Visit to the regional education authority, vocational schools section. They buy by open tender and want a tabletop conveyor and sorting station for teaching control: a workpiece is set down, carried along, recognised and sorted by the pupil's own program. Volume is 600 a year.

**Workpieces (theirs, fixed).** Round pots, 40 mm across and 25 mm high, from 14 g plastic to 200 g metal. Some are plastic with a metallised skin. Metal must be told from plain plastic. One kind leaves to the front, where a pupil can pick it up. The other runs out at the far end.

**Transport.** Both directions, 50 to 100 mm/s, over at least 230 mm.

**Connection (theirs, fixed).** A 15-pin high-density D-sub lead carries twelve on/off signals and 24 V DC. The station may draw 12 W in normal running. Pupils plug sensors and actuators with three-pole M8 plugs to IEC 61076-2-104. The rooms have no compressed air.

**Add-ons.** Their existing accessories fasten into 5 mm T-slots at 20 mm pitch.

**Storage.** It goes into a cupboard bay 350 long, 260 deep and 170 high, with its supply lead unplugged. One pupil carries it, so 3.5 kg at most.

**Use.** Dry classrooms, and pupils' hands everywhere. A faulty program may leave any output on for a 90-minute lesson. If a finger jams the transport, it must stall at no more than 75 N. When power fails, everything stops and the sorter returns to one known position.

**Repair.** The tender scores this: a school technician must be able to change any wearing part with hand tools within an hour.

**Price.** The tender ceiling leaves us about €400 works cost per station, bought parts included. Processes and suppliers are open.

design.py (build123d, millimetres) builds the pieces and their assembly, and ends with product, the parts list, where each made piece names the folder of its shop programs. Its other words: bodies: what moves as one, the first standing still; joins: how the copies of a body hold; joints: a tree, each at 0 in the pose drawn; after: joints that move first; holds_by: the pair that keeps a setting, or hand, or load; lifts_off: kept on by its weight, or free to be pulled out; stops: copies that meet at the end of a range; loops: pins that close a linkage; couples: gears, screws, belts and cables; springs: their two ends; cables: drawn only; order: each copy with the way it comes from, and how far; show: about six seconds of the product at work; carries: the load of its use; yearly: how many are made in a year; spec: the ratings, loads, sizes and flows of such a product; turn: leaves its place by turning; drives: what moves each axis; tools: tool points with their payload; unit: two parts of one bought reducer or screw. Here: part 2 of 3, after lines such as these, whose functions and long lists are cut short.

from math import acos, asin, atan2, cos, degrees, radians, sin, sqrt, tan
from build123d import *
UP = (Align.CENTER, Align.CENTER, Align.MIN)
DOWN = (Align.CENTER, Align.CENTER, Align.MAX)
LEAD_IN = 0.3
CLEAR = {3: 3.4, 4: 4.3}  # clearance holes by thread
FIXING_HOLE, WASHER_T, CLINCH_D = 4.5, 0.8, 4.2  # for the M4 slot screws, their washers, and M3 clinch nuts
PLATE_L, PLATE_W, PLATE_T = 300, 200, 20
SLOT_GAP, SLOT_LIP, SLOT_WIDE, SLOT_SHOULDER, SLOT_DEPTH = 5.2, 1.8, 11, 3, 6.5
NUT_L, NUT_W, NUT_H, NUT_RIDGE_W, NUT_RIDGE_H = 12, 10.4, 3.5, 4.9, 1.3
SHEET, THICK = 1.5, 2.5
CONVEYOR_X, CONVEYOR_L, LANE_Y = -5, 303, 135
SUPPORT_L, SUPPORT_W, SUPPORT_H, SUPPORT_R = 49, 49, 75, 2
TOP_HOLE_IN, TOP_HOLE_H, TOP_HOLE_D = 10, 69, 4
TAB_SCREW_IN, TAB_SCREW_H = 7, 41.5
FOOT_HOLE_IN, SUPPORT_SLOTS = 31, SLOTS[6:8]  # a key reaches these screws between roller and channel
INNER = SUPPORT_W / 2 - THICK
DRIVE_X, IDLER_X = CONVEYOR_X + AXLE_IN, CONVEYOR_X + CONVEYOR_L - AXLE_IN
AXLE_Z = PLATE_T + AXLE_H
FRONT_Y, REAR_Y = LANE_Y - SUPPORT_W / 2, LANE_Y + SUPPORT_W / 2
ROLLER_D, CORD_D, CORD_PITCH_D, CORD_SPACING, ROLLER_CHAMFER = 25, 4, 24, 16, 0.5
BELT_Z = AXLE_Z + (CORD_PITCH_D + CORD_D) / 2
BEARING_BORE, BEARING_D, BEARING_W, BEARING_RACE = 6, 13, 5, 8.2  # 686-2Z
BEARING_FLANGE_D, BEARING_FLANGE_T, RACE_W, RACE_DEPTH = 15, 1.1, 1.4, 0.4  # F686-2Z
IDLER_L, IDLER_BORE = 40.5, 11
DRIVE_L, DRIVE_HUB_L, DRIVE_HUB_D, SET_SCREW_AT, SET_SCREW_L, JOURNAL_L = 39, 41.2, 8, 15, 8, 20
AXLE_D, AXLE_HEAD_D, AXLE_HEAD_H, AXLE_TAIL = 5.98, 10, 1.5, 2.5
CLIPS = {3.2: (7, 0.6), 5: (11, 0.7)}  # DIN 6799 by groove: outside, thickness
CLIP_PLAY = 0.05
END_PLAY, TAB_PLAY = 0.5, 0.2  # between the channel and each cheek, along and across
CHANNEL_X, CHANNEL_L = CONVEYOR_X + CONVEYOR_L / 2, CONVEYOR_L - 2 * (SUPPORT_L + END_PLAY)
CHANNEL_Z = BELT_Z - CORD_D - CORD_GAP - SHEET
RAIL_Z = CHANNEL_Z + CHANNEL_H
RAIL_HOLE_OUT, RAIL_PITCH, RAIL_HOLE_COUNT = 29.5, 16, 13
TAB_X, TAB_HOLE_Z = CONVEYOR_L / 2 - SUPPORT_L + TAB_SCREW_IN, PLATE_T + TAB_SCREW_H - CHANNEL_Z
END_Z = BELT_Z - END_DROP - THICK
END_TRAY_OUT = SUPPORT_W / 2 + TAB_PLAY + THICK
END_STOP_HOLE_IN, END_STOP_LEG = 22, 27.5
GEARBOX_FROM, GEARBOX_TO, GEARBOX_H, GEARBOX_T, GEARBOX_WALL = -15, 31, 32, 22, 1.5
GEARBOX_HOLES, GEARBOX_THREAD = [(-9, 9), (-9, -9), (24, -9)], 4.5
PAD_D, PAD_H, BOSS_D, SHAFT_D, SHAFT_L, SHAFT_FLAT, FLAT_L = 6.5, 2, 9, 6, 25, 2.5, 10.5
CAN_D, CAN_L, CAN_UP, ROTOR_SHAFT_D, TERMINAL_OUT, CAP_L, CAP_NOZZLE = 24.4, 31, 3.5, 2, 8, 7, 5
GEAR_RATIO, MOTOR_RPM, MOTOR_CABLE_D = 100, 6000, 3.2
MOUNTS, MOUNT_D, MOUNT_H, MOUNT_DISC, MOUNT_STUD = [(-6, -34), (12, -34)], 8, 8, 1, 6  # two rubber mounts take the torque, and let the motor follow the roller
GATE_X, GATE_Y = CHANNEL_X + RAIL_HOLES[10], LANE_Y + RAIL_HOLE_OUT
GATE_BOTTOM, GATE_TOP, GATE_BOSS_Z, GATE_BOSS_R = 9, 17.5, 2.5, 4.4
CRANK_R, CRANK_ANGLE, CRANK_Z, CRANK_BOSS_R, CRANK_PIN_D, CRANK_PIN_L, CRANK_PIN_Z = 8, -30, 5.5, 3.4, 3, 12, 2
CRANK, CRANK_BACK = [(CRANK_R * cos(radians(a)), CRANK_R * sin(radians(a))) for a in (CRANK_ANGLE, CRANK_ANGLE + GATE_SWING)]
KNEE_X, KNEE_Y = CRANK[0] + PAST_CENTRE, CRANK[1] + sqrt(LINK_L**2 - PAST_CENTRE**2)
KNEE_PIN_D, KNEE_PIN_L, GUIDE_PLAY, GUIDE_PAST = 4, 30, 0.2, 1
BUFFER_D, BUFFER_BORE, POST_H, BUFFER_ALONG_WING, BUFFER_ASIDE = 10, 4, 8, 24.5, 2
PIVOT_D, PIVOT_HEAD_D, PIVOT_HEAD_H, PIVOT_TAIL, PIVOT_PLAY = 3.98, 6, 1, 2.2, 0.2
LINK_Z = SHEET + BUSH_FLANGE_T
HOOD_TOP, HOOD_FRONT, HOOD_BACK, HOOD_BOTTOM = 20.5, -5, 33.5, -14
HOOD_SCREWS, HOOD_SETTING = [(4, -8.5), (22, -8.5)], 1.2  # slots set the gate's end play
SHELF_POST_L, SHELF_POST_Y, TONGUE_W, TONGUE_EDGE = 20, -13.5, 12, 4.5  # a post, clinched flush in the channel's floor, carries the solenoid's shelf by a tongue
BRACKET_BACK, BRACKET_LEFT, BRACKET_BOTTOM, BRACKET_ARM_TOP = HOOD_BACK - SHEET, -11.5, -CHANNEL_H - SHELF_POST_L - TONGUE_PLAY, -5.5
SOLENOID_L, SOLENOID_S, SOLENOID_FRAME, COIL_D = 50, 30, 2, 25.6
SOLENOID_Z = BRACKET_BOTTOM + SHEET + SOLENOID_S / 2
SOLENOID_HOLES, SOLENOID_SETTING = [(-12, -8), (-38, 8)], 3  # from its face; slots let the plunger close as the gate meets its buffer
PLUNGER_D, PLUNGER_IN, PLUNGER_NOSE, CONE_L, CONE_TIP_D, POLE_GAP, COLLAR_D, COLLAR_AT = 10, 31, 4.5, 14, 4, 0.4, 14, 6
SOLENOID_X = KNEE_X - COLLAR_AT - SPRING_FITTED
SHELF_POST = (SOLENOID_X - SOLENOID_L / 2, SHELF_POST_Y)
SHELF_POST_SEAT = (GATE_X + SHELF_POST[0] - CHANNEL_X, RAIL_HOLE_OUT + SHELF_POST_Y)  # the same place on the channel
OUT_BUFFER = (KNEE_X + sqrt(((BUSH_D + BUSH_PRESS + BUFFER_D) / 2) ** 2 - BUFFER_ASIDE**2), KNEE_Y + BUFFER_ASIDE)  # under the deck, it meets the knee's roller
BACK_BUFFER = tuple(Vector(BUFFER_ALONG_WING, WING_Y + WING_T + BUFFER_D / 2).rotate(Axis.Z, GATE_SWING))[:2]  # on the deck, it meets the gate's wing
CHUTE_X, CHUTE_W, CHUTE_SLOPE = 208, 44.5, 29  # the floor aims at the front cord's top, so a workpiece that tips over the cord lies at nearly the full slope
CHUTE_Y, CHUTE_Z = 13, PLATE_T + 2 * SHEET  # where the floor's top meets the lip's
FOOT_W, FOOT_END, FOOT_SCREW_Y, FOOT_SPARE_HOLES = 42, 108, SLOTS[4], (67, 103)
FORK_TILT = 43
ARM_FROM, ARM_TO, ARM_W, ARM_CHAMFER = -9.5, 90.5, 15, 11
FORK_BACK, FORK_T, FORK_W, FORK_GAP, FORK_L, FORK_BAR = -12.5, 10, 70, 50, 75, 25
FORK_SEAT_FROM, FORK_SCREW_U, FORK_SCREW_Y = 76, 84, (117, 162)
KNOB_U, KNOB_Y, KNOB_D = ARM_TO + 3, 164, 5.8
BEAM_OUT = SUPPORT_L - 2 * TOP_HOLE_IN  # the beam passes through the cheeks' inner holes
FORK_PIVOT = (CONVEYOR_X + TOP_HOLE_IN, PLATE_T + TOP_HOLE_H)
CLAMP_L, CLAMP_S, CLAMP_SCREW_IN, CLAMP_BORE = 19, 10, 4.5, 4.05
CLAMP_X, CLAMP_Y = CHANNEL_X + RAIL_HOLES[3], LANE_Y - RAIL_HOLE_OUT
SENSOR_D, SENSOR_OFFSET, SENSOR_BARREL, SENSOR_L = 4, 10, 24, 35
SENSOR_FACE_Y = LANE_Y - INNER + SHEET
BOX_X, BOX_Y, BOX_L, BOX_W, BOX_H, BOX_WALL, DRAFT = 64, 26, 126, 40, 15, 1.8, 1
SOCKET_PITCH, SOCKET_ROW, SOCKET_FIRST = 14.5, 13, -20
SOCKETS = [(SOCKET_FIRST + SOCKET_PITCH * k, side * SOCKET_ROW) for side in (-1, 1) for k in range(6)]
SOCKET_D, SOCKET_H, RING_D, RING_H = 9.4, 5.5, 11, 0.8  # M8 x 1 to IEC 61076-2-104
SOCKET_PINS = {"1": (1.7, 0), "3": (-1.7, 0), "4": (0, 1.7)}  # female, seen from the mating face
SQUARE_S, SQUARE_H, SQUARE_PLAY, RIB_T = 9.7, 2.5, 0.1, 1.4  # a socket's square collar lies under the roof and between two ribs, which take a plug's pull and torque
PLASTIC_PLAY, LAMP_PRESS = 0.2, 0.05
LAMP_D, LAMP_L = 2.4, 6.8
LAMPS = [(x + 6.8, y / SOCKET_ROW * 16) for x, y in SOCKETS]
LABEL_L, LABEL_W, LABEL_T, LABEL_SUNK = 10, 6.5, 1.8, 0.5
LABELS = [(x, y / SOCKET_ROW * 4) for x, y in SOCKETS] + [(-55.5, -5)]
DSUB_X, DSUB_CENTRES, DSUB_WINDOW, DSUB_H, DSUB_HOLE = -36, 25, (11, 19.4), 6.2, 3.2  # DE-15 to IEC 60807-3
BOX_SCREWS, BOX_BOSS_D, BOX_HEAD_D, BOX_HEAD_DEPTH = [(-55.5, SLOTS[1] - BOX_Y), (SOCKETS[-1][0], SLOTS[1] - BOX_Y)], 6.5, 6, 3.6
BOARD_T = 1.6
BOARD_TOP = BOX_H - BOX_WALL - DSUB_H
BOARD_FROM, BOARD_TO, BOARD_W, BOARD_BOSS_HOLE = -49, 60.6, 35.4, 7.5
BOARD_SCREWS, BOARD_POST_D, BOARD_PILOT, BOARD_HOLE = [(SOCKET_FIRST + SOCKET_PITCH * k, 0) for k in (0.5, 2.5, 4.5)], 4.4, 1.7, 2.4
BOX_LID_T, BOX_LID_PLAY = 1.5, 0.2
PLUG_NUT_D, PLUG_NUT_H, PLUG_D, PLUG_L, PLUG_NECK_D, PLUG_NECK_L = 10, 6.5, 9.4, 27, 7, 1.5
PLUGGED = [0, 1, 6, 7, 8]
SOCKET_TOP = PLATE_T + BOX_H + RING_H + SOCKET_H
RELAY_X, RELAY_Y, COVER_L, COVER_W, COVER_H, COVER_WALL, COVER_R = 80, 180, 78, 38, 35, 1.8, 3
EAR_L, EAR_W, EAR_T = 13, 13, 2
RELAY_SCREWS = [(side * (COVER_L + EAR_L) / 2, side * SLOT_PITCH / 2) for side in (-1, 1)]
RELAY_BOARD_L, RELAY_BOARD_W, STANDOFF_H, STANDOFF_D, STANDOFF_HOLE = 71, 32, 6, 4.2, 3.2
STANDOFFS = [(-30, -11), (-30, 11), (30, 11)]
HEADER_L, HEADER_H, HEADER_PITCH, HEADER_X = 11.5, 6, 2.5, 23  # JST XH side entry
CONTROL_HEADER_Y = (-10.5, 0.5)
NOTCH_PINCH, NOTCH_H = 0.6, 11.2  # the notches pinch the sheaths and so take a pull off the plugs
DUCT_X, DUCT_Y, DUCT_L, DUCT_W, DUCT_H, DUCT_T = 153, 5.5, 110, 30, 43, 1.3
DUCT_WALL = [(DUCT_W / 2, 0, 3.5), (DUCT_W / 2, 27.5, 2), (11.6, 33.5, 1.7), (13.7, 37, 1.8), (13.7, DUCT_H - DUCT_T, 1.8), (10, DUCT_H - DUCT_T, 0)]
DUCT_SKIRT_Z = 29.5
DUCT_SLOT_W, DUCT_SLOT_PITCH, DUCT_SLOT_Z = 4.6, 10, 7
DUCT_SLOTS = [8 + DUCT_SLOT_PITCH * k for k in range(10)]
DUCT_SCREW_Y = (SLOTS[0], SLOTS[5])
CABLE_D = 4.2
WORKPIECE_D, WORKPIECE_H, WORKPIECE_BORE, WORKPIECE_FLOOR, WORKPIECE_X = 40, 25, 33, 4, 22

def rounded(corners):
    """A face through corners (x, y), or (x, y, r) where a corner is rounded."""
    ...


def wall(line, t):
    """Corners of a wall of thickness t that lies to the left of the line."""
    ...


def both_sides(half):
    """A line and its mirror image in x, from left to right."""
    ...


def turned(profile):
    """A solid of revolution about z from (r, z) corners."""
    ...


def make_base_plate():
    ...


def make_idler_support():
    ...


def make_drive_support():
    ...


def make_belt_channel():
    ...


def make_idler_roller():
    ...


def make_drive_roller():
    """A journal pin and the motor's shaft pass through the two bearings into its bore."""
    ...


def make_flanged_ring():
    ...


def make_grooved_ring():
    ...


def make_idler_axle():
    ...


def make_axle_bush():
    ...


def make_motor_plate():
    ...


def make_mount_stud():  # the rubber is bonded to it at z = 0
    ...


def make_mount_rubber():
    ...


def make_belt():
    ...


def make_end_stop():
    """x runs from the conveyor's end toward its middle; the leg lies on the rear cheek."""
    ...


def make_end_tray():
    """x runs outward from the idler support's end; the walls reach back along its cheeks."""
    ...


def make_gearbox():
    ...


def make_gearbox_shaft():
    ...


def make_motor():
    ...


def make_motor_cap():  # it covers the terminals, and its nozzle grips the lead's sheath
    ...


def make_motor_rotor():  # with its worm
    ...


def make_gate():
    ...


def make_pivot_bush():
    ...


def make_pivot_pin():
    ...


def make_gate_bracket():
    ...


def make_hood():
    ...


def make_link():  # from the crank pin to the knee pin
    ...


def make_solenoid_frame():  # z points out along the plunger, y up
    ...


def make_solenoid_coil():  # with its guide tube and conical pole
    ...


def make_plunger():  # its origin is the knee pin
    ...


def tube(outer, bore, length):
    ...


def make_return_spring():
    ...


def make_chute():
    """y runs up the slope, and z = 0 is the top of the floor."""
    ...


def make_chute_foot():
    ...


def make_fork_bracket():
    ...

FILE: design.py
def make_fork_sensor():
    middle, tips, inner, face = FRONT_Y - LANE_Y, ARM_TO - FORK_L, ARM_TO - FORK_BAR, FORK_BACK - FORK_T
    with BuildPart() as part:
        with BuildSketch(Plane.XZ.offset(-FORK_BACK)):
            half = [(FORK_GAP / 2, inner, 3), (FORK_GAP / 2, tips, 1), (FORK_W / 2, tips, 1), (FORK_W / 2, ARM_TO, 1)]
            add(rounded([(u, middle + w, r) for w, u, r in both_sides(half)]))
            with Locations(*[(FORK_SCREW_U, FRONT_Y - y) for y in FORK_SCREW_Y]):
                Circle(CLEAR[4] / 2, mode=Mode.SUBTRACT)
        extrude(amount=FORK_T)
        with Locations((BEAM_OUT * cos(radians(FORK_TILT)), -BEAM_OUT * sin(radians(FORK_TILT)), middle)):  # emitter and receiver
            Cylinder(1.5, FORK_GAP + 1, mode=Mode.SUBTRACT)
        with BuildSketch(Plane.YZ.offset(ARM_TO)):  # ribbed pocket between the two setting screws
            with Locations((face + FORK_T / 2, middle + 1)):
                Rectangle(FORK_T - 3, 18)
                Rectangle(FORK_T, 0.8, mode=Mode.SUBTRACT)
                Rectangle(0.8, 20, rotation=20, mode=Mode.SUBTRACT)
        extrude(amount=-1.5, mode=Mode.SUBTRACT)
        with Locations((KNOB_U, face, FRONT_Y - KNOB_Y)):  # boss with a setting knob
            Cone(4.6, 4, FORK_T - 0.2, rotation=(-90, 0, 0), align=UP)
            Cylinder(KNOB_D / 2, FORK_T + 3, rotation=(-90, 0, 0), align=UP)
    return part.part


def make_fork_insert():
    with BuildPart() as part:
        Cylinder(3, 0.6, align=UP)
        with Locations((0, 0, 0.3)):
            Box(6, 0.8, 0.3, align=UP, mode=Mode.SUBTRACT)
    return part.part


def make_sensor_clamp():
    """Its origin is under the screw; a set screw holds the sensor where it is slid to."""
    with BuildPart() as part:
        with Locations((-CLAMP_SCREW_IN, 0)):
            Box(CLAMP_L, CLAMP_S, CLAMP_S, align=(Align.MIN, Align.CENTER, Align.MIN))
        Cylinder(CLEAR[4] / 2, CLAMP_S, align=UP, mode=Mode.SUBTRACT)
        with BuildSketch(Plane.XZ):
            with Locations((SENSOR_OFFSET, CLAMP_S / 2)):
                Circle(CLAMP_BORE / 2)
        extrude(amount=CLAMP_S, both=True, mode=Mode.SUBTRACT)
        with Locations((SENSOR_OFFSET, 0, CLAMP_S)):
            Cylinder(2.5 / 2, CLAMP_S / 2, align=DOWN, mode=Mode.SUBTRACT)  # M2.5
    return part.part


def make_inductive_sensor():  # its face is at z = 0
    r = SENSOR_D / 2
    rings = [corner for z in (SENSOR_L - 7, SENSOR_L - 4) for corner in ((3.25, z), (2.8, z), (2.8, z + 1), (3.25, z + 1))]
    return turned([(0, 0), (r - 0.2, 0), (r, 0.2), (r, SENSOR_BARREL), (3.25, SENSOR_BARREL + 1), *rings, (3.25, SENSOR_L), (4, SENSOR_L), (4, SENSOR_L + 5), (0, SENSOR_L + 5)])


def plug_nut(bore):
    with BuildPart() as part:
        Cylinder(PLUG_NUT_D / 2, PLUG_NUT_H, align=UP)
        chamfer(part.edges().filter_by(GeomType.CIRCLE), 0.4)
        with PolarLocations(PLUG_NUT_D / 2, 20):
            Box(0.4, 0.5, PLUG_NUT_H, align=UP, mode=Mode.SUBTRACT)
        if bore:
            Cylinder(4, 5, align=UP, mode=Mode.SUBTRACT)
        else:
            Cylinder(4, 5, align=DOWN)
    return part.part


def make_plug_body():
    r = PLUG_D / 2
    grip = [corner for z in range(6, 14, 2) for corner in ((r, z), (r - 0.2, z + 0.2), (r - 0.2, z + 0.6), (r, z + 0.8))]
    ribs = [corner for k in range(6) for z, q in [(14 + 2 * k, r - 0.15 * k)] for corner in ((q, z), (q - 0.5, z + 0.2), (q - 0.5, z + 0.8), (q - 0.1, z + 1))]
    return turned([(0, 0), (PLUG_NECK_D / 2, 0), (PLUG_NECK_D / 2, PLUG_NECK_L), (r, PLUG_NECK_L + 2), *grip, *ribs, (r - 1, PLUG_L), (0, PLUG_L)])


# ---------------------------------------------------------------- distributor and relay module


def drafted(length, width, height, r, top_r):
    """A box with rounded corners and top edges, which narrows upward by the mould's draft."""
    with BuildPart() as part:
        with BuildSketch():
            RectangleRounded(length, width, r)
        extrude(amount=height, taper=DRAFT)
        fillet(part.edges().group_by(Axis.Z)[-1], top_r)
    return part.part


def box_room():
    return drafted(BOX_L - 2 * BOX_WALL, BOX_W - 2 * BOX_WALL, BOX_H - BOX_WALL, 1.1, 0.5)


def socket_places():
    """Both rows turn their signal pins to the middle."""
    return [Location((x, y), 180 * (y > 0)) for x, y in SOCKETS]


def make_distributor_housing():
    ceiling = BOX_H - BOX_WALL
    with BuildPart() as part:
        add(drafted(BOX_L, BOX_W, BOX_H, 1.5, 0.6))
        add(box_room(), mode=Mode.SUBTRACT)
        with Locations(*[(x, y, BOX_H) for x, y in SOCKETS]):
            Cone(RING_D / 2, RING_D / 2 - 0.5, RING_H, align=UP)
            Cylinder((SOCKET_D + PLASTIC_PLAY) / 2, 2 * BOX_WALL, mode=Mode.SUBTRACT)
        with Locations(*[(x, y, BOX_H) for x, y in LAMPS]):
            Cylinder((LAMP_D - LAMP_PRESS) / 2, BOX_WALL, align=DOWN, mode=Mode.SUBTRACT)
        with Locations(*[(x, y, BOX_LID_T) for x, y in BOX_SCREWS]):  # posts for the mounting screws
            seat = BOX_H - BOX_HEAD_DEPTH - BOX_LID_T
            add(turned([(0, 0), (BOX_BOSS_D / 2 - 0.2, 0), (BOX_BOSS_D / 2, seat - 1.5), (BOX_HEAD_D / 2 + 1.3, seat - 1.5), (BOX_HEAD_D / 2 + 1.4, ceiling - BOX_LID_T), (0, ceiling - BOX_LID_T)]))
            add(screw_way(), mode=Mode.SUBTRACT)
        way, rib_from, rib_to = SQUARE_S + SQUARE_PLAY, SOCKET_FIRST - SOCKET_PITCH / 2, BOX_L / 2 - BOX_WALL + 0.2
        with Locations(*[((rib_from + rib_to) / 2, y, ceiling) for y in (-SOCKET_ROW, SOCKET_ROW)]):  # ribs beside the sockets' collars
            with GridLocations(0, way + RIB_T, 1, 2):
                Box(rib_to - rib_from, RIB_T, SQUARE_H, align=DOWN)
        with Locations((*SOCKETS[-1], ceiling)):  # the post beside the last socket makes way for it
            Box(SQUARE_S + 1, way, ceiling, align=DOWN, mode=Mode.SUBTRACT)
        with Locations(*[(x, y, BOARD_TOP) for x, y in BOARD_SCREWS]):  # posts for the board
            Cone(BOARD_POST_D / 2, BOARD_POST_D / 2 + 0.1, DSUB_H, align=UP)
            Cone(BOARD_PILOT / 2 + 0.05, BOARD_PILOT / 2 - 0.05, DSUB_H, align=UP, mode=Mode.SUBTRACT)
        with BuildSketch(Plane.XY.offset(BOX_H)):
            with Locations((DSUB_X, 0)):
                RectangleRounded(*DSUB_WINDOW, 2)
                with Locations((0, -DSUB_CENTRES / 2), (0, DSUB_CENTRES / 2)):
                    Circle(CLEAR[3] / 2)
        extrude(amount=-BOX_WALL, mode=Mode.SUBTRACT)
        with Locations(*[(x, y, BOX_H) for x, y in LABELS]):
            Box(LABEL_L + PLASTIC_PLAY, LABEL_W + PLASTIC_PLAY, LABEL_SUNK, align=DOWN, mode=Mode.SUBTRACT)
    return part.part


def screw_way():
    """The counterbored hole of a mounting post, from the post's foot up."""
    r, seat, top = CLEAR[3] / 2, BOX_H - BOX_HEAD_DEPTH - BOX_LID_T, BOX_H - BOX_LID_T
    return turned([(0, 0), (r, 0), (r + 0.15, seat), (BOX_HEAD_D / 2 - 0.06, seat), (BOX_HEAD_D / 2, top), (0, top)])


def make_distributor_lid():
    with BuildPart() as part:
        with BuildSketch():
            RectangleRounded(BOX_L - 2 * (BOX_WALL + BOX_LID_PLAY), BOX_W - 2 * (BOX_WALL + BOX_LID_PLAY), 1)
            with Locations(*BOX_SCREWS):
                Circle(CLEAR[3] / 2, mode=Mode.SUBTRACT)
        extrude(amount=BOX_LID_T)
    return part.part


def make_distributor_board():
    with BuildPart() as part:
        with BuildSketch():
            with Locations(((BOARD_FROM + BOARD_TO) / 2, 0)):
                Rectangle(BOARD_TO - BOARD_FROM, BOARD_W)
            with Locations(BOX_SCREWS[1]):
                Circle(BOARD_BOSS_HOLE / 2, mode=Mode.SUBTRACT)
            with Locations(*BOARD_SCREWS):
                Circle(BOARD_HOLE / 2, mode=Mode.SUBTRACT)
            with Locations((DSUB_X, -DSUB_CENTRES / 2), (DSUB_X, DSUB_CENTRES / 2)):
                Circle(DSUB_HOLE / 2, mode=Mode.SUBTRACT)
        extrude(amount=BOARD_T)
    return part.part


def make_socket():  # it comes out of the housing's ring at z = 0
    r, foot = SOCKET_D / 2, BOARD_TOP - BOX_H - RING_H
    with BuildPart() as part:
        add(turned([(0, foot), (3.2, foot), (3.2, -4), (r, -4), (r, SOCKET_H - LEAD_IN), (r - LEAD_IN, SOCKET_H), (4, SOCKET_H), (4, 0.4), (0, 0.4)]))
        with Locations((0, 0, -RING_H - BOX_WALL)):
            Box(SQUARE_S, SQUARE_S, SQUARE_H, align=DOWN)
        with Locations(*[(x, y, 0.4) for x, y in SOCKET_PINS.values()]):
            Cylinder(0.5, 4, align=DOWN, mode=Mode.SUBTRACT)
    return part.part


def make_dsub():  # the top of its flange is at z = 0
    with BuildPart() as part:
        Box(12.5, 30.8, 1, align=DOWN)
        Box(10.6, 19, DSUB_H, align=DOWN)
        with Locations((0, -DSUB_CENTRES / 2), (0, DSUB_CENTRES / 2)):
            Cylinder(2.7, DSUB_H, align=DOWN)
            Cylinder(2.85 / 2, 5, align=DOWN, mode=Mode.SUBTRACT)
        with BuildSketch():
            add(rounded([(-3.95, -7, 2), (3.95, -8.4, 2), (3.95, 8.4, 2), (-3.95, 7, 2)]))
            with Locations(*[(1.98 * row, 2.29 * (k - 2 + 0.125 - 0.5 * (row == 0))) for row in (-1, 0, 1) for k in range(5)]):
                Circle(0.5, mode=Mode.SUBTRACT)
        extrude(amount=6)
    return part.part


def make_jack_screw():
    with BuildPart() as part:
        with BuildSketch():
            RegularPolygon(2.4, 6, major_radius=False)
            Circle(2.85 / 2, mode=Mode.SUBTRACT)
        extrude(amount=4.4)
        Cylinder(2.85 / 2, 6, align=DOWN)
        Cylinder(2, 0.5, align=UP)
    return part.part


def make_label():
    with BuildPart() as part:
        Box(LABEL_L, LABEL_W, LABEL_T, align=UP)
        chamfer(part.edges().group_by(Axis.Z)[-1], 0.2)
    return part.part


def make_light_pipe():
    return turned([(0, -LAMP_L), (LAMP_D / 2, -LAMP_L), (LAMP_D / 2, 0), (LAMP_D / 2 + 0.2, 0), (LAMP_D / 2 + 0.2, 0.8, 0.7), (0, 0.8)])


def relay_footprint():
    """Outline of the relay module with its two ears."""
    with BuildSketch() as sketch:
        RectangleRounded(COVER_L, COVER_W, COVER_R)
        for x, y in RELAY_SCREWS:
            with Locations((x * (1 - EAR_L / 4 / abs(x)), y)):
                RectangleRounded(1.5 * EAR_L, EAR_W, 2)
        with Locations(*RELAY_SCREWS):
            Circle(FIXING_HOLE / 2, mode=Mode.SUBTRACT)
    return sketch.sketch


def make_relay_base():
    with BuildPart() as part:
        with BuildSketch():
            add(relay_footprint())
            with Locations(*STANDOFFS):
                Circle(STANDOFF_D / 2, mode=Mode.SUBTRACT)
        extrude(amount=SHEET)
    return part.part


def cover_shape():
    return drafted(COVER_L, COVER_W, COVER_H, COVER_R, 2)


def cover_room():
    return drafted(COVER_L - 2 * COVER_WALL, COVER_W - 2 * COVER_WALL, COVER_H - COVER_WALL, 1.6, 0.8)


def cover_notches():
    """Three ways for cables, open to the rim."""
    with BuildPart() as part:
        for side, y, d in ((1, CONTROL_HEADER_Y[0], CABLE_D), (1, CONTROL_HEADER_Y[1], CABLE_D), (-1, 0, MOTOR_CABLE_D)):
            half = (d - NOTCH_PINCH) / 2
            with BuildSketch(Plane.YZ.offset(side * COVER_L / 2)):
                add(rounded([(y - half - 0.8, 0), (y + half + 0.8, 0), (y + half, NOTCH_H, half - 0.2), (y - half, NOTCH_H, half - 0.2)]))
            extrude(amount=-side * 2 * COVER_WALL)
    return part.part


def make_relay_cover():
    with BuildPart() as part:
        add(cover_shape())
        with BuildSketch():
            add(relay_footprint())
            Rectangle(COVER_L - 2, COVER_W + 2, mode=Mode.SUBTRACT)
            with Locations(*RELAY_SCREWS):
                Rectangle(2 * EAR_L, EAR_W, mode=Mode.INTERSECT)
        extrude(amount=EAR_T)
        add(cover_room(), mode=Mode.SUBTRACT)
        add(cover_notches(), mode=Mode.SUBTRACT)
    return part.part


def make_relay_board():
    with BuildPart() as part:
        with BuildSketch():
            Rectangle(RELAY_BOARD_L, RELAY_BOARD_W)
            with Locations(*STANDOFFS):
                Circle(STANDOFF_HOLE / 2, mode=Mode.SUBTRACT)
        extrude(amount=BOARD_T)
    return part.part


def header(poles):
    """A keyed side-entry header with its plug; its pins stand at x = 0."""
    with BuildPart() as part:
        with Locations((-2.3, 0)):
            Box(HEADER_L, HEADER_PITCH * (poles + 1), HEADER_H, align=(Align.MIN, Align.CENTER, Align.MIN))
        with Locations((HEADER_L - 2.3, 0, 0.8)):
            Box(2.5, HEADER_PITCH * poles + 1, HEADER_H - 1.4, align=(Align.MIN, Align.CENTER, Align.MIN))
    return part.part


# ---------------------------------------------------------------- duct and workpiece


def duct_section():
    return rounded(wall(both_sides(DUCT_WALL), DUCT_T))


def duct_lid_section():
    """The lid's skirts follow the waist of the duct's fingers and catch in it."""
    (x0, z0, _), (x1, z1, _) = DUCT_WALL[1:3]
    skirt = (x0 + (x1 - x0) * (DUCT_SKIRT_Z - z0) / (z1 - z0), DUCT_SKIRT_Z, 0)
    return rounded(wall(both_sides([DUCT_WALL[4], DUCT_WALL[3], DUCT_WALL[2], skirt]), DUCT_T))


def make_duct():
    with BuildPart() as part:
        with BuildSketch(Plane.XZ):
            add(duct_section())
        extrude(amount=-DUCT_L)
        with BuildSketch(Plane.YZ):
            with Locations(*[(y, DUCT_SLOT_Z) for y in DUCT_SLOTS]):
                RectangleRounded(DUCT_SLOT_W, DUCT_H, 2.1, align=(Align.CENTER, Align.MIN))
        extrude(amount=DUCT_W, both=True, mode=Mode.SUBTRACT)
        with Locations(*[(0, y - DUCT_Y) for y in DUCT_SCREW_Y]):
            Cylinder(FIXING_HOLE / 2, DUCT_T, align=UP, mode=Mode.SUBTRACT)
    return part.part


def make_duct_lid():
    with BuildPart() as part:
        with BuildSketch(Plane.XZ):
            add(duct_lid_section())
        extrude(amount=-DUCT_L)
    return part.part


def make_workpiece():
    r, bore, c = WORKPIECE_D / 2, WORKPIECE_BORE / 2, 0.8
    return turned([(0, 0), (r - c, 0), (r, c), (r, WORKPIECE_H - c), (r - c, WORKPIECE_H), (bore, WORKPIECE_H), (bore, WORKPIECE_FLOOR), (0, WORKPIECE_FLOOR)])


# ---------------------------------------------------------------- standard parts


def socket_screw(head, d, length, key, depth):
    """A screw from the corners of its head, with a hexagon socket."""
    top = head[-1][1]
    with BuildPart() as part:
        add(turned([(0, -length), (0.38 * d, -length), (d / 2, 0.12 * d - length), (d / 2, 0), *head, (0, top)]))
        with BuildSketch(Plane.XY.offset(top)):
            RegularPolygon(key / 2, 6, major_radius=False)
        extrude(amount=-depth, mode=Mode.SUBTRACT)
    return part.part


def button_screw(d, length):  # ISO 7380
    r, h, key = 0.95 * d, 0.55 * d, {3: 2, 4: 2.5}[d]
    return socket_screw([(r, 0), (r, 0.15 * h), (0.8 * r, 0.7 * h, 0.5 * d), (0.45 * r, h)], d, length, key, 0.6 * h)


def cap_screw(d, length):  # ISO 4762
    r, key = {3: (2.75, 2.5), 4: (3.5, 3)}[d]
    return socket_screw([(r, 0), (r, 0.9 * d), (r - 0.1 * d, d)], d, length, key, 0.55 * d)


def set_screw(d, length):  # ISO 4026
    with BuildPart() as part:
        add(turned([(0, -length), (0.38 * d, -length), (d / 2, 0.12 * d - length), (d / 2, 0), (0, 0)]))
        with BuildSketch():
            RegularPolygon(d / 4, 6, major_radius=False)
        extrude(amount=-d / 2, mode=Mode.SUBTRACT)
    return part.part


def make_tapping_screw():  # 2.2 x 6.5
    return turned([(0, -6.5), (0.2, -6.5), (1.1, -4.7), (1.1, 0), (2.1, 0), (2.1, 1), (1.4, 1.8), (0, 1.8)])


def hex_nut(d, height, collar=0):  # ISO 4032 and 4035, or ISO 10511 with its collar
    r = {3: 2.75, 4: 3.5}[d]
    with BuildPart() as part:
        with BuildSketch():
            RegularPolygon(r, 6, major_radius=False)
        extrude(amount=height)
        if collar:
            with Locations((0, 0, height)):
                Cone(r - 0.2, 0.8 * r, collar, align=UP)
        Cylinder(d / 2, height + collar, align=UP, mode=Mode.SUBTRACT)
    return part.part


def make_clinch_nut():  # M3, hardened for stainless sheet
    return turned([(1.5, -0.9), (CLINCH_D / 2, -0.9), (CLINCH_D / 2, 0), (3.15, 0), (3.15, 1.5), (1.5, 1.5)])


def slot_nut(d):  # its shoulders bear on the slot's lips at z = 0
    with BuildPart() as part:
        with BuildSketch(Plane.YZ):
            Polygon(*both_sides([(NUT_W / 2 - NUT_H + 1.1, -NUT_H), (NUT_W / 2, -1.1), (NUT_W / 2, 0), (NUT_RIDGE_W / 2, 0), (NUT_RIDGE_W / 2, NUT_RIDGE_H)]), align=None)
        extrude(amount=NUT_L / 2, both=True)
        Cylinder(d / 2, 2 * NUT_H, mode=Mode.SUBTRACT)
    return part.part


def clip(groove):  # DIN 6799, open toward +x
    outside, t = CLIPS[groove]
    with BuildPart() as part:
        with BuildSketch():
            Circle(outside / 2)
            Circle(groove / 2, mode=Mode.SUBTRACT)
            Rectangle(outside, 0.82 * groove, align=(Align.MIN, Align.CENTER), mode=Mode.SUBTRACT)
        extrude(amount=t)
    return part.part


def dowel(d, length):  # ISO 2338
    return turned([(0, 0), (d / 2 - 0.2, 0), (d / 2, 0.5), (d / 2, length - 0.5), (d / 2 - 0.2, length), (0, length)])


# ---------------------------------------------------------------- places

TO_FRONT, TO_REAR, TO_RIGHT, UPSIDE_DOWN = (90, 0, 0), (-90, 0, 0), (90, 90, 0), (180, 0, 0)  # where a piece's +z points
MOTOR_Y = REAR_Y + MOUNT_H + THICK
MOTOR = Location((DRIVE_X, MOTOR_Y, AXLE_Z), TO_FRONT)
MOTOR_CAN = MOTOR * Location((GEARBOX_TO, CAN_UP, -PAD_H - GEARBOX_T / 2), (0, -90, 0))
GATE = Location((GATE_X, GATE_Y, RAIL_Z))
FORK = Location((FORK_PIVOT[0], FRONT_Y, FORK_PIVOT[1]), (90, 0, FORK_TILT))
SENSOR = Location((CLAMP_X + SENSOR_OFFSET, SENSOR_FACE_Y, RAIL_Z + CLAMP_S / 2), TO_FRONT)
BOX = Location((BOX_X, BOX_Y, PLATE_T))
RELAY = Location((RELAY_X, RELAY_Y, PLATE_T))
DUCT = Location((DUCT_X, DUCT_Y, PLATE_T))
RELAY_BOARD_TOP = STANDOFF_H + BOARD_T
SUPPORT_SCREWS = [(x, y) for x in (CONVEYOR_X + FOOT_HOLE_IN, CONVEYOR_X + CONVEYOR_L - FOOT_HOLE_IN) for y in SUPPORT_SLOTS]
RELAY_FIXINGS = [(RELAY_X + x, RELAY_Y + y) for x, y in RELAY_SCREWS]
DUCT_FIXINGS = [(DUCT_X, y) for y in DUCT_SCREW_Y]
FOOT_FIXING = (CHUTE_X, FOOT_SCREW_Y)
FIXINGS = [(*at, PLATE_T + t) for places, t in ((SUPPORT_SCREWS, THICK), (DUCT_FIXINGS, DUCT_T), ([FOOT_FIXING], SHEET), (RELAY_FIXINGS, SHEET + EAR_T)) for at in places]
TAB_SCREWS = [Location((CHANNEL_X + x, y, PLATE_T + TAB_SCREW_H), way) for y, way in ((FRONT_Y, TO_FRONT), (REAR_Y, TO_REAR)) for x in (-TAB_X, TAB_X)]
END_SCREWS = [Location((CONVEYOR_X + x, REAR_Y + THICK, PLATE_T + TOP_HOLE_H), TO_REAR) for x in (TOP_HOLE_IN, END_STOP_HOLE_IN)]  # two for the stop, then four for the tray
END_SCREWS += [Location((CONVEYOR_X + CONVEYOR_L - x, LANE_Y + side * END_TRAY_OUT, PLATE_T + TOP_HOLE_H), way) for side, way in ((-1, TO_FRONT), (1, TO_REAR)) for x in (TOP_HOLE_IN, SUPPORT_L - TOP_HOLE_IN)]

if __name__ == "__main__":
    belt, axle_bush, pivot_bush, socket, label, light_pipe = make_belt(), make_axle_bush(), make_pivot_bush(), make_socket(), make_label(), make_light_pipe()
    inner_ring, outer_ring = tube(BEARING_RACE, BEARING_BORE, BEARING_W), tube(BEARING_D, BEARING_RACE + 0.2, BEARING_W)
    bearings = [Location((IDLER_X, LANE_Y + y, AXLE_Z), TO_REAR) for y in (-IDLER_L / 2, IDLER_L / 2 - BEARING_W)]
    drive_bearings = [Location((DRIVE_X, LANE_Y + side * (INNER - BEARING_FLANGE_T), AXLE_Z), way) for side, way in ((-1, TO_FRONT), (1, TO_REAR))]
    flanged_ring, grooved_ring, mount_stud, mount_rubber, m3_nut = make_flanged_ring(), make_grooved_ring(), make_mount_stud(), make_mount_rubber(), hex_nut(3, 2.4)
    mounts = [MOTOR * Location((x, y, THICK + MOUNT_H / 2)) for x, y in MOUNTS]
    posts = [GATE * Location((*OUT_BUFFER, SHEET), UPSIDE_DOWN), GATE * Location(BACK_BUFFER)]
    post, buffer, m4_set_screw = tube(STANDOFF_D, 3, POST_H), tube(BUFFER_D, BUFFER_BORE, POST_H - SHEET), set_screw(4, SET_SCREW_L)
    m4_slot_nut, m3_slot_nut, nut, clinch_nut, washer = slot_nut(4), slot_nut(3), hex_nut(4, 3.2), make_clinch_nut(), tube(9, 4.3, WASHER_T)
    m4x6, m4x8, m4x10, m3x12, m3x6, m3x5, m3x4 = (button_screw(*size) for size in ((4, 6), (4, 8), (4, 10), (3, 12), (3, 6), (3, 5), (3, 4)))
    m4x16, m3x16 = cap_screw(4, 16), cap_screw(3, 16)
    male_nut, plug_body, jack_screw, tapping_screw, fork_insert = plug_nut(False), make_plug_body(), make_jack_screw(), make_tapping_screw(), make_fork_insert()
    standoff, control_header = tube(STANDOFF_D, 3, STANDOFF_H), header(3)
    plugs = [Location((BOX_X + SOCKETS[k][0], BOX_Y + SOCKETS[k][1], SOCKET_TOP)) for k in PLUGGED]
    link_angle = degrees(atan2(KNEE_Y - CRANK[1], KNEE_X - CRANK[0]))
    solenoid = GATE * Location((SOLENOID_X, KNEE_Y, SOLENOID_Z), TO_RIGHT)
    assembly = Compound(children=[
        Location() * make_base_plate(),  # Base plate-1
        *[Location((x, y, PLATE_T - SLOT_LIP)) * m4_slot_nut for x, y, _ in FIXINGS],  # Slot nut M4
        *[Location(at) * washer for at in FIXINGS],  # Washer
        *[Location((x, y, z + WASHER_T)) * m4x8 for x, y, z in FIXINGS[:-2]],  # Screw M4x8
        *[Location((x, y, z + WASHER_T)) * m4x10 for x, y, z in FIXINGS[-2:]],  # Screw M4x10
        *[BOX * Location((x, y, -SLOT_LIP)) * m3_slot_nut for x, y in BOX_SCREWS],  # Slot nut M3
        Location((CONVEYOR_X, LANE_Y, PLATE_T)) * make_drive_support(),  # Drive support-1
        Location((CONVEYOR_X + CONVEYOR_L, LANE_Y, PLATE_T), (0, 0, 180)) * make_idler_support(),  # Idler support-1
        Location((CHANNEL_X, LANE_Y, CHANNEL_Z)) * make_belt_channel(),  # Belt channel-1
        *[place * m3x12 for place in TAB_SCREWS],  # Tab screw
        *[place * Location((0, 0, -THICK - TAB_PLAY - SHEET), UPSIDE_DOWN) * clinch_nut for place in TAB_SCREWS],  # Clinch nut
        Location((DRIVE_X, LANE_Y, AXLE_Z), TO_REAR) * make_drive_roller(),  # Drive roller-1
        *[Location((DRIVE_X, LANE_Y + y, AXLE_Z + z + SET_SCREW_L)) * m4_set_screw for y, z in ((-SET_SCREW_AT, SHAFT_D / 2), (SET_SCREW_AT, SHAFT_FLAT))],  # Roller set screw
        *[place * grooved_ring for place in drive_bearings],  # Drive bearing inner ring
        *[place * flanged_ring for place in drive_bearings],  # Drive bearing outer ring
        Location((DRIVE_X, FRONT_Y - THICK, AXLE_Z), TO_REAR) * dowel(SHAFT_D, JOURNAL_L),  # Journal pin-1
        Location((IDLER_X, LANE_Y, AXLE_Z), TO_REAR) * make_idler_roller(),  # Idler roller-1
        *[place * inner_ring for place in bearings],  # Bearing inner ring
        *[place * outer_ring for place in bearings],  # Bearing outer ring
        *[Location((IDLER_X, y, AXLE_Z), way) * axle_bush for y, way in ((FRONT_Y, TO_REAR), (REAR_Y, TO_FRONT))],  # Axle bush
        Location((IDLER_X, FRONT_Y + AXLE_HEAD_H, AXLE_Z), TO_REAR) * make_idler_axle(),  # Idler axle-1
        Location((IDLER_X, REAR_Y + CLIP_PLAY, AXLE_Z), (-90, 0, 90)) * clip(5),  # Axle clip-1
        Location((CONVEYOR_X, LANE_Y, END_Z)) * make_end_stop(),  # End stop-1
        Location((CONVEYOR_X + CONVEYOR_L, LANE_Y, END_Z)) * make_end_tray(),  # End tray-1
        *[place * washer for place in END_SCREWS],  # End washer
        *[place * Location((0, 0, WASHER_T)) * m4x6 for place in END_SCREWS],  # End screw
        *[Location((CHANNEL_X, LANE_Y + y, AXLE_Z)) * belt for y in (-CORD_SPACING / 2, CORD_SPACING / 2)],  # Belt
        MOTOR * make_motor_plate(),  # Motor plate-1
        MOTOR * make_gearbox(),  # Gearbox-1
        MOTOR * make_gearbox_shaft(),  # Gearbox shaft-1
        MOTOR_CAN * make_motor(),  # Motor-1
        MOTOR_CAN * make_motor_rotor(),  # Motor rotor-1
        MOTOR_CAN * make_motor_cap(),  # Motor cap-1
        *[MOTOR * Location((x, y, THICK)) * m3x6 for x, y in GEARBOX_HOLES],  # Screw M3x6
        *[place * mount_rubber for place in mounts],  # Mount rubber
        *[place * Rotation(turn, 0, 0) * Location((0, 0, MOUNT_H / 2 - MOUNT_DISC)) * mount_stud for place in mounts for turn in (0, 180)],  # Mount stud
        *[MOTOR * Location((x, y, 0), UPSIDE_DOWN) * m3_nut for x, y in MOUNTS],  # Mount nut
        GATE * make_gate_bracket(),  # Gate bracket-1
        GATE * Location((RAIL_PITCH, 0, SHEET)) * m4x10,  # Screw M4x10-3
        GATE * Location((RAIL_PITCH, 0, -SHEET), UPSIDE_DOWN) * hex_nut(4, 3.2, 1.8),  # Lock nut-1
        Location((CHANNEL_X, LANE_Y, CHANNEL_Z)) * Location((*SHELF_POST_SEAT, SHEET), UPSIDE_DOWN) * tube(STANDOFF_D, 3, SHELF_POST_L),  # Shelf post-1
        GATE * Location((*SHELF_POST, BRACKET_BOTTOM), UPSIDE_DOWN) * m3x6,  # Screw M3x6-4
        *[GATE * Location((x, BRACKET_BACK - SHEET, z), TO_FRONT) * clinch_nut for x, z in HOOD_SCREWS],  # Clinch nut
        GATE * make_gate(),  # Gate-1
        *[GATE * place * pivot_bush for place in (Location((0, 0, GATE_BOSS_Z)), Location((0, 0, GATE_TOP), UPSIDE_DOWN))],  # Pivot bush
        GATE * Location((*CRANK, CRANK_PIN_Z)) * dowel(CRANK_PIN_D, CRANK_PIN_L),  # Crank pin-1

        *[place * post for place in posts],  # Buffer post
        *[place * Location((0, 0, SHEET)) * buffer for place in posts],  # Buffer
        *[place * Location((0, 0, POST_H)) * m3x5 for place in posts],  # Buffer screw
        GATE * make_hood(),  # Hood-1
        *[GATE * Location((x, HOOD_BACK, z), TO_REAR) * m3x5 for x, z in HOOD_SCREWS],  # Screw M3x5
        GATE * Location((0, 0, HOOD_TOP), UPSIDE_DOWN) * make_pivot_pin(),  # Pivot pin-1
        GATE * Location((0, 0, -SHEET - PIVOT_PLAY), (180, 0, 90)) * clip(3.2),  # Pivot clip-1
        solenoid * make_solenoid_frame(),  # Solenoid-1
        solenoid * make_solenoid_coil(),  # Solenoid coil-1
        solenoid * make_return_spring(),  # Return spring-1
        GATE * Location((KNEE_X, KNEE_Y, SOLENOID_Z), TO_RIGHT) * make_plunger(),  # Plunger-1
        GATE * Location((KNEE_X, KNEE_Y, SOLENOID_Z - PLUNGER_D / 2)) * dowel(KNEE_PIN_D, KNEE_PIN_L),  # Knee pin-1
        GATE * Location((KNEE_X, KNEE_Y, SHEET), UPSIDE_DOWN) * pivot_bush,  # Pivot bush-3
        GATE * Location((*CRANK, LINK_Z), (0, 0, link_angle)) * make_link(),  # Link-1
        *[GATE * Location((SOLENOID_X + x, KNEE_Y + y, BRACKET_BOTTOM), UPSIDE_DOWN) * m3x4 for x, y in SOLENOID_HOLES],  # Screw M3x4
        Location((CHUTE_X, 0, PLATE_T)) * make_chute_foot(),  # Chute foot-1
        Location((CHUTE_X, CHUTE_Y, CHUTE_Z), (CHUTE_SLOPE, 0, 0)) * make_chute(),  # Chute-1
        FORK * make_fork_bracket(),  # Fork bracket-1
        FORK * Location((0, 0, THICK)) * washer,  # Washer-10
        FORK * Location((0, 0, THICK + WASHER_T)) * cap_screw(4, 8),  # Fork clamp screw-1
        FORK * Location((0, 0, -THICK), UPSIDE_DOWN) * hex_nut(4, 2),  # Jam nut-1
        FORK * make_fork_sensor(),  # Fork sensor-1
        *[FORK * Location((ARM_TO, FORK_BACK - FORK_T / 2, FRONT_Y - y), TO_RIGHT) * fork_insert for y in (119.5, 148)],  # Fork setting screw
        FORK * Location((FORK_SCREW_U, FORK_BACK - FORK_T, FRONT_Y - 106), TO_FRONT) * fork_insert,  # Fork setting screw-3
        *[FORK * Location((FORK_SCREW_U, FORK_BACK - FORK_T, FRONT_Y - y), TO_FRONT) * m4x16 for y in FORK_SCREW_Y],  # Screw M4x16
        *[FORK * Location((FORK_SCREW_U, FORK_BACK + THICK, FRONT_Y - y), TO_REAR) * nut for y in FORK_SCREW_Y],  # Nut
        Location((CLAMP_X, CLAMP_Y, RAIL_Z)) * make_sensor_clamp(),  # Sensor clamp-1
        Location((CLAMP_X, CLAMP_Y, RAIL_Z + CLAMP_S)) * m4x16,  # Screw M4x16-3
        Location((CLAMP_X, CLAMP_Y, RAIL_Z - SHEET), UPSIDE_DOWN) * nut,  # Nut-3
        Location((CLAMP_X + SENSOR_OFFSET, CLAMP_Y, RAIL_Z + CLAMP_S)) * set_screw(2.5, 3),  # Sensor set screw-1
        SENSOR * make_inductive_sensor(),  # Inductive sensor-1
        SENSOR * Location((0, 0, SENSOR_L)) * plug_nut(True),  # Sensor plug nut-1
        SENSOR * Location((0, 0, SENSOR_L + PLUG_NUT_H)) * plug_body,  # Sensor plug-1
        BOX * make_distributor_housing(),  # Distributor housing-1
        BOX * make_distributor_lid(),  # Distributor lid-1
        BOX * Location((0, 0, BOARD_TOP - BOARD_T)) * make_distributor_board(),  # Distributor board-1
        *[BOX * Location((x, y, BOARD_TOP - BOARD_T), UPSIDE_DOWN) * tapping_screw for x, y in BOARD_SCREWS],  # Board screw
        *[BOX * Location((0, 0, BOX_H + RING_H)) * place * socket for place in socket_places()],  # Socket
        *[BOX * Location((x, y, BOX_H)) * light_pipe for x, y in LAMPS],  # Light pipe
        *[BOX * Location((x, y, BOX_H - LABEL_SUNK)) * label for x, y in LABELS],  # Label
        BOX * Location((DSUB_X, 0, BOX_H - BOX_WALL)) * make_dsub(),  # D-sub-1
        *[BOX * Location((DSUB_X, y, BOX_H)) * jack_screw for y in (-DSUB_CENTRES / 2, DSUB_CENTRES / 2)],  # Jack screw
        *[BOX * Location((x, y, BOX_H - BOX_HEAD_DEPTH)) * m3x16 for x, y in BOX_SCREWS],  # Distributor screw
        *[place * male_nut for place in plugs],  # Plug nut
        *[place * Location((0, 0, PLUG_NUT_H)) * plug_body for place in plugs],  # Plug
        RELAY * make_relay_base(),  # Relay base-1
        *[RELAY * Location(at) * standoff for at in STANDOFFS],  # Standoff
        RELAY * Location((0, 0, STANDOFF_H)) * make_relay_board(),  # Relay board-1
        *[RELAY * Location((x, y, RELAY_BOARD_TOP)) * m3x5 for x, y in STANDOFFS],  # Screw M3x5
        *[RELAY * Location((HEADER_X, y, RELAY_BOARD_TOP)) * control_header for y in CONTROL_HEADER_Y],  # Control connector
        RELAY * Location((-HEADER_X, 0, RELAY_BOARD_TOP), (0, 0, 180)) * header(2),  # Motor connector-1
        RELAY * Location((0, 0, SHEET)) * make_relay_cover(),  # Relay cover-1
        DUCT * make_duct(),  # Duct-1
        DUCT * make_duct_lid(),  # Duct lid-1
        Location((WORKPIECE_X, LANE_Y, BELT_Z)) * make_workpiece(),  # Workpiece-1
    ])


# ---------------------------------------------------------------- product


def copies(name, *numbers):
    return [f"{name}-{k}" for k in numbers]


def all_of(name, count):
    return copies(name, *range(1, count + 1))


def put(names, way=None, travel=30, **more):
    step = {"put": [names] if isinstance(names, str) else names, **more}
    return {**step, "from": list(way), "travel": travel} if way else step


def made(folder, material, finish, **more):
    return {"folder": folder, "material": material, "finish": finish, **more}


def bought(name, material, finish, grams, **more):
    return {"bought": name, "material": material, "finish": finish, "grams": grams, **more}


def thread(male, d, pitch, start, end):
    return {"male": male, "d": d, "pitch": pitch, "from": list(start), "to": list(end)}


def point(place, *at):
    return tuple((place * Location(at)).position)


def cable(corners, d=CABLE_D, finish="#a9aaad plastic"):
    """A fixed cable along straight runs, bent at each corner as widely as the two runs allow."""
    points = [Vector(c) for c in corners]
    runs = [b - a for a, b in zip(points, points[1:])]
    shares = [runs[0].length, *(run.length / 2 for run in runs[1:-1]), runs[-1].length]
    ways = [run.normalized() for run in runs]
    through = [(points[0], ways[0])]
    for k, (p, a, b) in enumerate(zip(points[1:], ways, ways[1:])):
        reach, half = min(shares[k:k + 2]), acos(a.dot(b)) / 2
        through += [(p - a * reach, a), (p + (b - a).normalized() * (reach * tan(half / 2)), (a + b).normalized()), (p + b * reach, b)]
    through.append((points[-1], ways[-1]))
    kept = [t for k, t in enumerate(through[:-1]) if k == 0 or min((t[0] - through[k - 1][0]).length, (t[0] - points[-1]).length) > 2] + through[-1:]
    return {"d": d, "finish": finish, "through": [["frame", list(p), list(way)] for p, way in kept]}


def from_plug(k, rise):
    """The first two corners of the lead that leaves socket k."""
    x, y, top = BOX_X + SOCKETS[k][0], BOX_Y + SOCKETS[k][1], SOCKET_TOP + PLUG_NUT_H + PLUG_L
    return [(x, y, top), (x + 4, y, top + rise)]


WAY = [DUCT_Y + y for y in DUCT_SLOTS]
HEADER_Z, HEADER_END = PLATE_T + RELAY_BOARD_TOP + HEADER_H / 2, HEADER_X + HEADER_L + 0.2
SENSOR_END = point(SENSOR, 0, 0, SENSOR_L + PLUG_NUT_H + PLUG_L)
FORK_END = point(FORK, ARM_TO - FORK_L + 3, FORK_BACK - 3, FRONT_Y - LANE_Y + FORK_W / 2)
SOLENOID_END = point(GATE, SOLENOID_X - SOLENOID_L, KNEE_Y + 6, SOLENOID_Z + 6)
RUN_END, REVERSE_END = [(RELAY_X + HEADER_END, RELAY_Y + y, HEADER_Z) for y in CONTROL_HEADER_Y]
LEADS = [  # each passes the slots of the duct, where spare length lies
    [*from_plug(0, 9), (83, 15, 88), (122, WAY[1], 57), (154, WAY[1], 34), (162, 61, 25), (150, 114, 23), (154, 112, 60), (160, 62, 54), (164, WAY[0], 45), (130, WAY[0], 48), (116, 5, 66), (SENSOR_END[0], 17, 94), SENSOR_END],
    [*from_plug(1, 6), (95, 3, 83), (115, WAY[0], 57), (155, WAY[0], 26), (154, WAY[4], 22), (118, WAY[4], 50), (85, 67, 61), (36, 92, 90), FORK_END],
    [*from_plug(6, 12), (84, 27, 90), (117, WAY[2], 55), (162, WAY[2], 39), (158, WAY[6], 29), (113, WAY[6], 35), (87, 64, 85), (77, 72, 123), (77, 105, 149), (93, 152, 142), (106, 181, 104), (119, *SOLENOID_END[1:]), SOLENOID_END],
    [*from_plug(7, 8), (99, 29, 96), (116, WAY[3], 48), (162, WAY[3], 43), (165, 88, 30), (158, *REVERSE_END[1:]), REVERSE_END],
    [*from_plug(8, 10), (98, 31, 83), (110, WAY[3], 51), (160, WAY[3], 30), (147, 89, 23), (149, *RUN_END[1:]), RUN_END],
]
MOTOR_END, MOTOR_PLUG = point(MOTOR_CAN, 0, 0, -CAN_L - 2), (RELAY_X - HEADER_END, RELAY_Y, HEADER_Z)
MOTOR_LEAD = [MOTOR_END, (96, *MOTOR_END[1:]), (96, 198, 59), (28, 198, 59), (14, 193, 42), (22, *MOTOR_PLUG[1:]), MOTOR_PLUG]

STEEL, FREE_STEEL, ALUMINIUM, ACETAL = "stainless steel 304", "stainless steel 303", "aluminium 6061-T6", "acetal (POM)"
GEAR_MOTOR = "right-angle worm and spur gearbox 100:1 with its DC motor 24 V 4 W, 6000 rpm, end cap and two-core lead"
SOLENOID = "open-frame pull solenoid 24 V 4 W, continuous duty, conical pole, 1.5 N warm at 13 mm, with suppressor diode"
SOLENOID_PULL = 1.5  # newtons, warm, with the gate out; 0.5 N of it overcomes the spring
MOUNT, FLANGED_BEARING = "rubber-metal mount 8 x 8, two M3 studs", "flanged ball bearing F686-2Z, 6 x 13 x 5"
FORK_SENSOR = "fork light barrier 24 V, PNP, gap 50, with lead"
MALE_PLUG, FEMALE_PLUG = "M8 plug, 3 pins, keyed, moulded on its lead", "M8 coupler, 3 poles, keyed, moulded on its lead"
X, Y, Z, BACK_X, FRONT, BELOW = (1, 0, 0), (0, 1, 0), (0, 0, 1), (-1, 0, 0), (0, -1, 0), (0, 0, -1)
ALONG_ARM, OFF_ARM = (cos(radians(FORK_TILT)), 0, sin(radians(FORK_TILT))), (-sin(radians(FORK_TILT)), 0, cos(radians(FORK_TILT)))
UNDER_ARM = tuple(-c for c in OFF_ARM)
MM_PER_DEGREE = radians(CORD_PITCH_D / 2)
THROUGH, TO_GATE, TO_CHUTE = 253, 196 - WORKPIECE_X, CHUTE_X - WORKPIECE_X
FALL_R, FALL_ANGLE = 120, 45


def convey(belt, along, fall, seconds, **more):
    return {"move": {"belt": belt / MM_PER_DEGREE, "carry.slide": along, "carry.turn": fall, **more}, "seconds": seconds, "steady": True}


product = {
    "name": "Conveyor and sorting training station",
    "yearly": 600,
    "pieces": {
        "Base plate": made("base_plate", "aluminium 6063-T6", "anodised aluminium"),
        "Drive support": made("drive_support", STEEL, "stainless steel"),
        "Idler support": made("idler_support", STEEL, "stainless steel"),
        "Belt channel": made("belt_channel", STEEL, "stainless steel"),
        "Drive roller": made("drive_roller", ALUMINIUM, "aluminium"),
        "Idler roller": made("idler_roller", ALUMINIUM, "aluminium"),
        "Idler axle": made("idler_axle", FREE_STEEL, "stainless steel"),
        "Axle bush": made("axle_bush", ACETAL, "grey plastic"),
        "End stop": made("end_stop", STEEL, "stainless steel"),
        "End tray": made("end_tray", STEEL, "stainless steel"),
        "Motor plate": made("motor_plate", STEEL, "stainless steel"),
        "Gate bracket": made("gate_bracket", STEEL, "stainless steel"),
        "Hood": made("hood", STEEL, "stainless steel"),
        "Gate": made("gate", ALUMINIUM, "aluminium"),
        "Pivot bush": made("pivot_bush", ACETAL, "grey plastic"),
        "Pivot pin": made("pivot_pin", FREE_STEEL, "stainless steel"),
        "Link": made("link", STEEL, "stainless steel"),
        "Return spring": made("return_spring", STEEL, "stainless steel"),
        "Chute": made("chute", STEEL, "stainless steel"),
        "Chute foot": made("chute_foot", STEEL, "stainless steel"),
        "Fork bracket": made("fork_bracket", STEEL, "stainless steel"),
        "Sensor clamp": made("sensor_clamp", ALUMINIUM, "aluminium"),
        "Distributor housing": made("distributor_housing", "ABS", "black plastic"),
        "Distributor lid": made("distributor_lid", "ABS", "black plastic"),
        "Distributor board": made("distributor_board", "FR4", "green plastic"),
        "Relay base": made("relay_base", STEEL, "stainless steel"),
        "Relay board": made("relay_board", "FR4", "green plastic"),
        "Relay cover": made("relay_cover", "ABS", "#6d777b plastic"),
        "Duct": bought("slotted wiring duct 30 x 42 to EN 50085, cut to length", "PVC", "#aaa8a2 plastic", 15),
        "Duct lid": bought("snap-on lid for wiring duct 30, cut to length", "PVC", "#aaa8a2 plastic", 11),
        "Workpiece": bought("workpiece pot 40 x 25, metallised", "ABS", "chrome", 14, prop=True),
        "Belt": bought("endless round belt 4 x 595, polyurethane, stretched 6%", "TPU", "black rubber", 9),
        "Gearbox": bought(GEAR_MOTOR, "zinc", "zinc steel", 85, threads=[thread(False, 3, 0.5, (x, y, 0), (x, y, -GEARBOX_THREAD)) for x, y in GEARBOX_HOLES]),
        "Gearbox shaft": bought(GEAR_MOTOR, "steel C45", "steel", 23),
        "Motor": bought(GEAR_MOTOR, "steel DC01", "zinc steel", 38),
        "Motor rotor": bought(GEAR_MOTOR, "copper", "copper", 24),
        "Motor cap": bought(GEAR_MOTOR, "PA6", "black plastic", 2),
        "Mount rubber": bought(MOUNT, "rubber NR", "black rubber", 0.35),
        "Mount stud": bought(MOUNT, "mild steel S235", "zinc steel", 0.7, threads=[thread(True, 3, 0.5, (0, 0, MOUNT_DISC), (0, 0, MOUNT_DISC + MOUNT_STUD))]),
        "Drive bearing inner ring": bought(FLANGED_BEARING, "bearing steel 100Cr6", "steel", 1),
        "Drive bearing outer ring": bought(FLANGED_BEARING, "bearing steel 100Cr6", "steel", 2),
        "Solenoid": bought(SOLENOID, "steel DC01", "zinc steel", 70, threads=[thread(False, 3, 0.5, (x, -SOLENOID_S / 2, z), (x, SOLENOID_FRAME - SOLENOID_S / 2, z)) for z, x in SOLENOID_HOLES]),
        "Solenoid coil": bought(SOLENOID, "copper", "blue plastic", 100),
        "Plunger": bought(SOLENOID, "free-cutting steel 11SMnPb30", "nickel", 40),
        "Buffer": bought("rubber buffer sleeve 4 x 10 x 6.5", "rubber NBR", "black rubber", 0.5),
        "Fork sensor": bought(FORK_SENSOR, "PC", "black plastic", 30),
        "Fork setting screw": bought(FORK_SENSOR, "brass C360", "brass", 0.13),
        "Inductive sensor": bought("inductive proximity sensor 24 V, PNP, 4 mm barrel, range 2.5, M8 plug", FREE_STEEL, "stainless steel", 5, threads=[thread(True, 8, 1, (0, 0, SENSOR_L), (0, 0, SENSOR_L + 5))]),
        "Sensor plug nut": bought(FEMALE_PLUG, "brass C360", "nickel", 2, threads=[thread(False, 8, 1, (0, 0, 0), (0, 0, 5))]),
        "Sensor plug": bought(FEMALE_PLUG, "TPU", "black plastic", 3),
        "Plug nut": bought(MALE_PLUG, "brass C360", "nickel", 3, threads=[thread(True, 8, 1, (0, 0, 0), (0, 0, -5))]),
        "Plug": bought(MALE_PLUG, "TPU", "black plastic", 3),
        "Socket": bought("M8 socket for boards, 3 poles, keyed, rear mounting with a square collar, 30 V 3 A", "brass C360", "nickel", 3, threads=[thread(False, 8, 1, (0, 0, SOCKET_H), (0, 0, 0.4))]),
        "D-sub": bought("D-sub socket DE-15, upright, for boards, 3 A a pin", "steel DC01", "nickel", 7, threads=[thread(False, 2.85, 0.635, (0, y, 0), (0, y, -5)) for y in (-DSUB_CENTRES / 2, DSUB_CENTRES / 2)]),
        "Jack screw": bought("D-sub jack screw 4-40 UNC", "brass C360", "nickel", 0.8, threads=[thread(True, 2.85, 0.635, (0, 0, 0), (0, 0, -6))]),
        "Light pipe": bought("light pipe 2.4 with crush ribs", "PC", "#c9cbc4 plastic", 0.04),
        "Label": bought("self-adhesive label plate 10 x 6.5", "ABS", "white plastic", 0.1),
        "Control connector": bought("JST XH header, side entry, with keyed plug, 3 poles, 3 A", "PA6", "white plastic", 0.6),
        "Motor connector": bought("JST XH header, side entry, with keyed plug, 2 poles, 3 A", "PA6", "white plastic", 0.5),
        **{f"Slot nut M{d}": bought(f"T-slot nut M{d} for slot 5", "mild steel S235", "zinc steel", 3, threads=[thread(False, d, pitch, (0, 0, NUT_RIDGE_H), (0, 0, -NUT_H))]) for d, pitch in ((4, 0.7), (3, 0.5))},
        # crank pin and knee pin are m6; the journal pin is h8, and slides into bearing and roller
        **{name: {"bought": size, "finish": "steel"} for name, size in {"Bearing inner ring": "BEARING 686", "Bearing outer ring": "BEARING 686", "Crank pin": "ISO2338 3x12", "Knee pin": "ISO2338 4x30", "Journal pin": "ISO2338 6x20"}.items()},
        # the screws and nuts of motor, drive roller, solenoid, shelf and hood are set with medium threadlocker
        **{name: {"bought": size, "finish": "zinc steel"} for name, size in {
            "Screw M4x8": "ISO7380 M4x8", "Screw M4x10": "ISO7380 M4x10", "Tab screw": "ISO7380 M3x12", "Screw M3x6": "ISO7380 M3x6", "Screw M3x5": "ISO7380 M3x5",
            "Screw M3x4": "ISO7380 M3x4", "Buffer screw": "ISO7380 M3x5", "Screw M4x16": "ISO4762 M4x16", "Fork clamp screw": "ISO4762 M4x8",
            "Distributor screw": "ISO4762 M3x16", "Roller set screw": "ISO4026 M4x8", "Sensor set screw": "ISO4026 M2.5x3", "Board screw": "TAPPING 2.2x6.5",
            "Nut": "ISO4032 M4", "Mount nut": "ISO4032 M3", "Jam nut": "ISO4035 M4", "Lock nut": "ISO10511 M4", "Washer": "ISO7089 M4",
            "Axle clip": "DIN6799 5", "Pivot clip": "DIN6799 3.2", "End screw": "ISO7380 M4x6", "End washer": "ISO7089 M4"}.items()},
        # clinch nuts and standoffs are the hardened stainless kind that is sold for 304 sheet
        **{name: {"bought": size, "material": "stainless steel 420", "finish": "stainless steel"} for name, size in {"Clinch nut": "CLINCH M3", "Standoff": "STANDOFF M3x6", "Buffer post": "STANDOFF M3x8", "Shelf post": "STANDOFF M3x20"}.items()},
    },
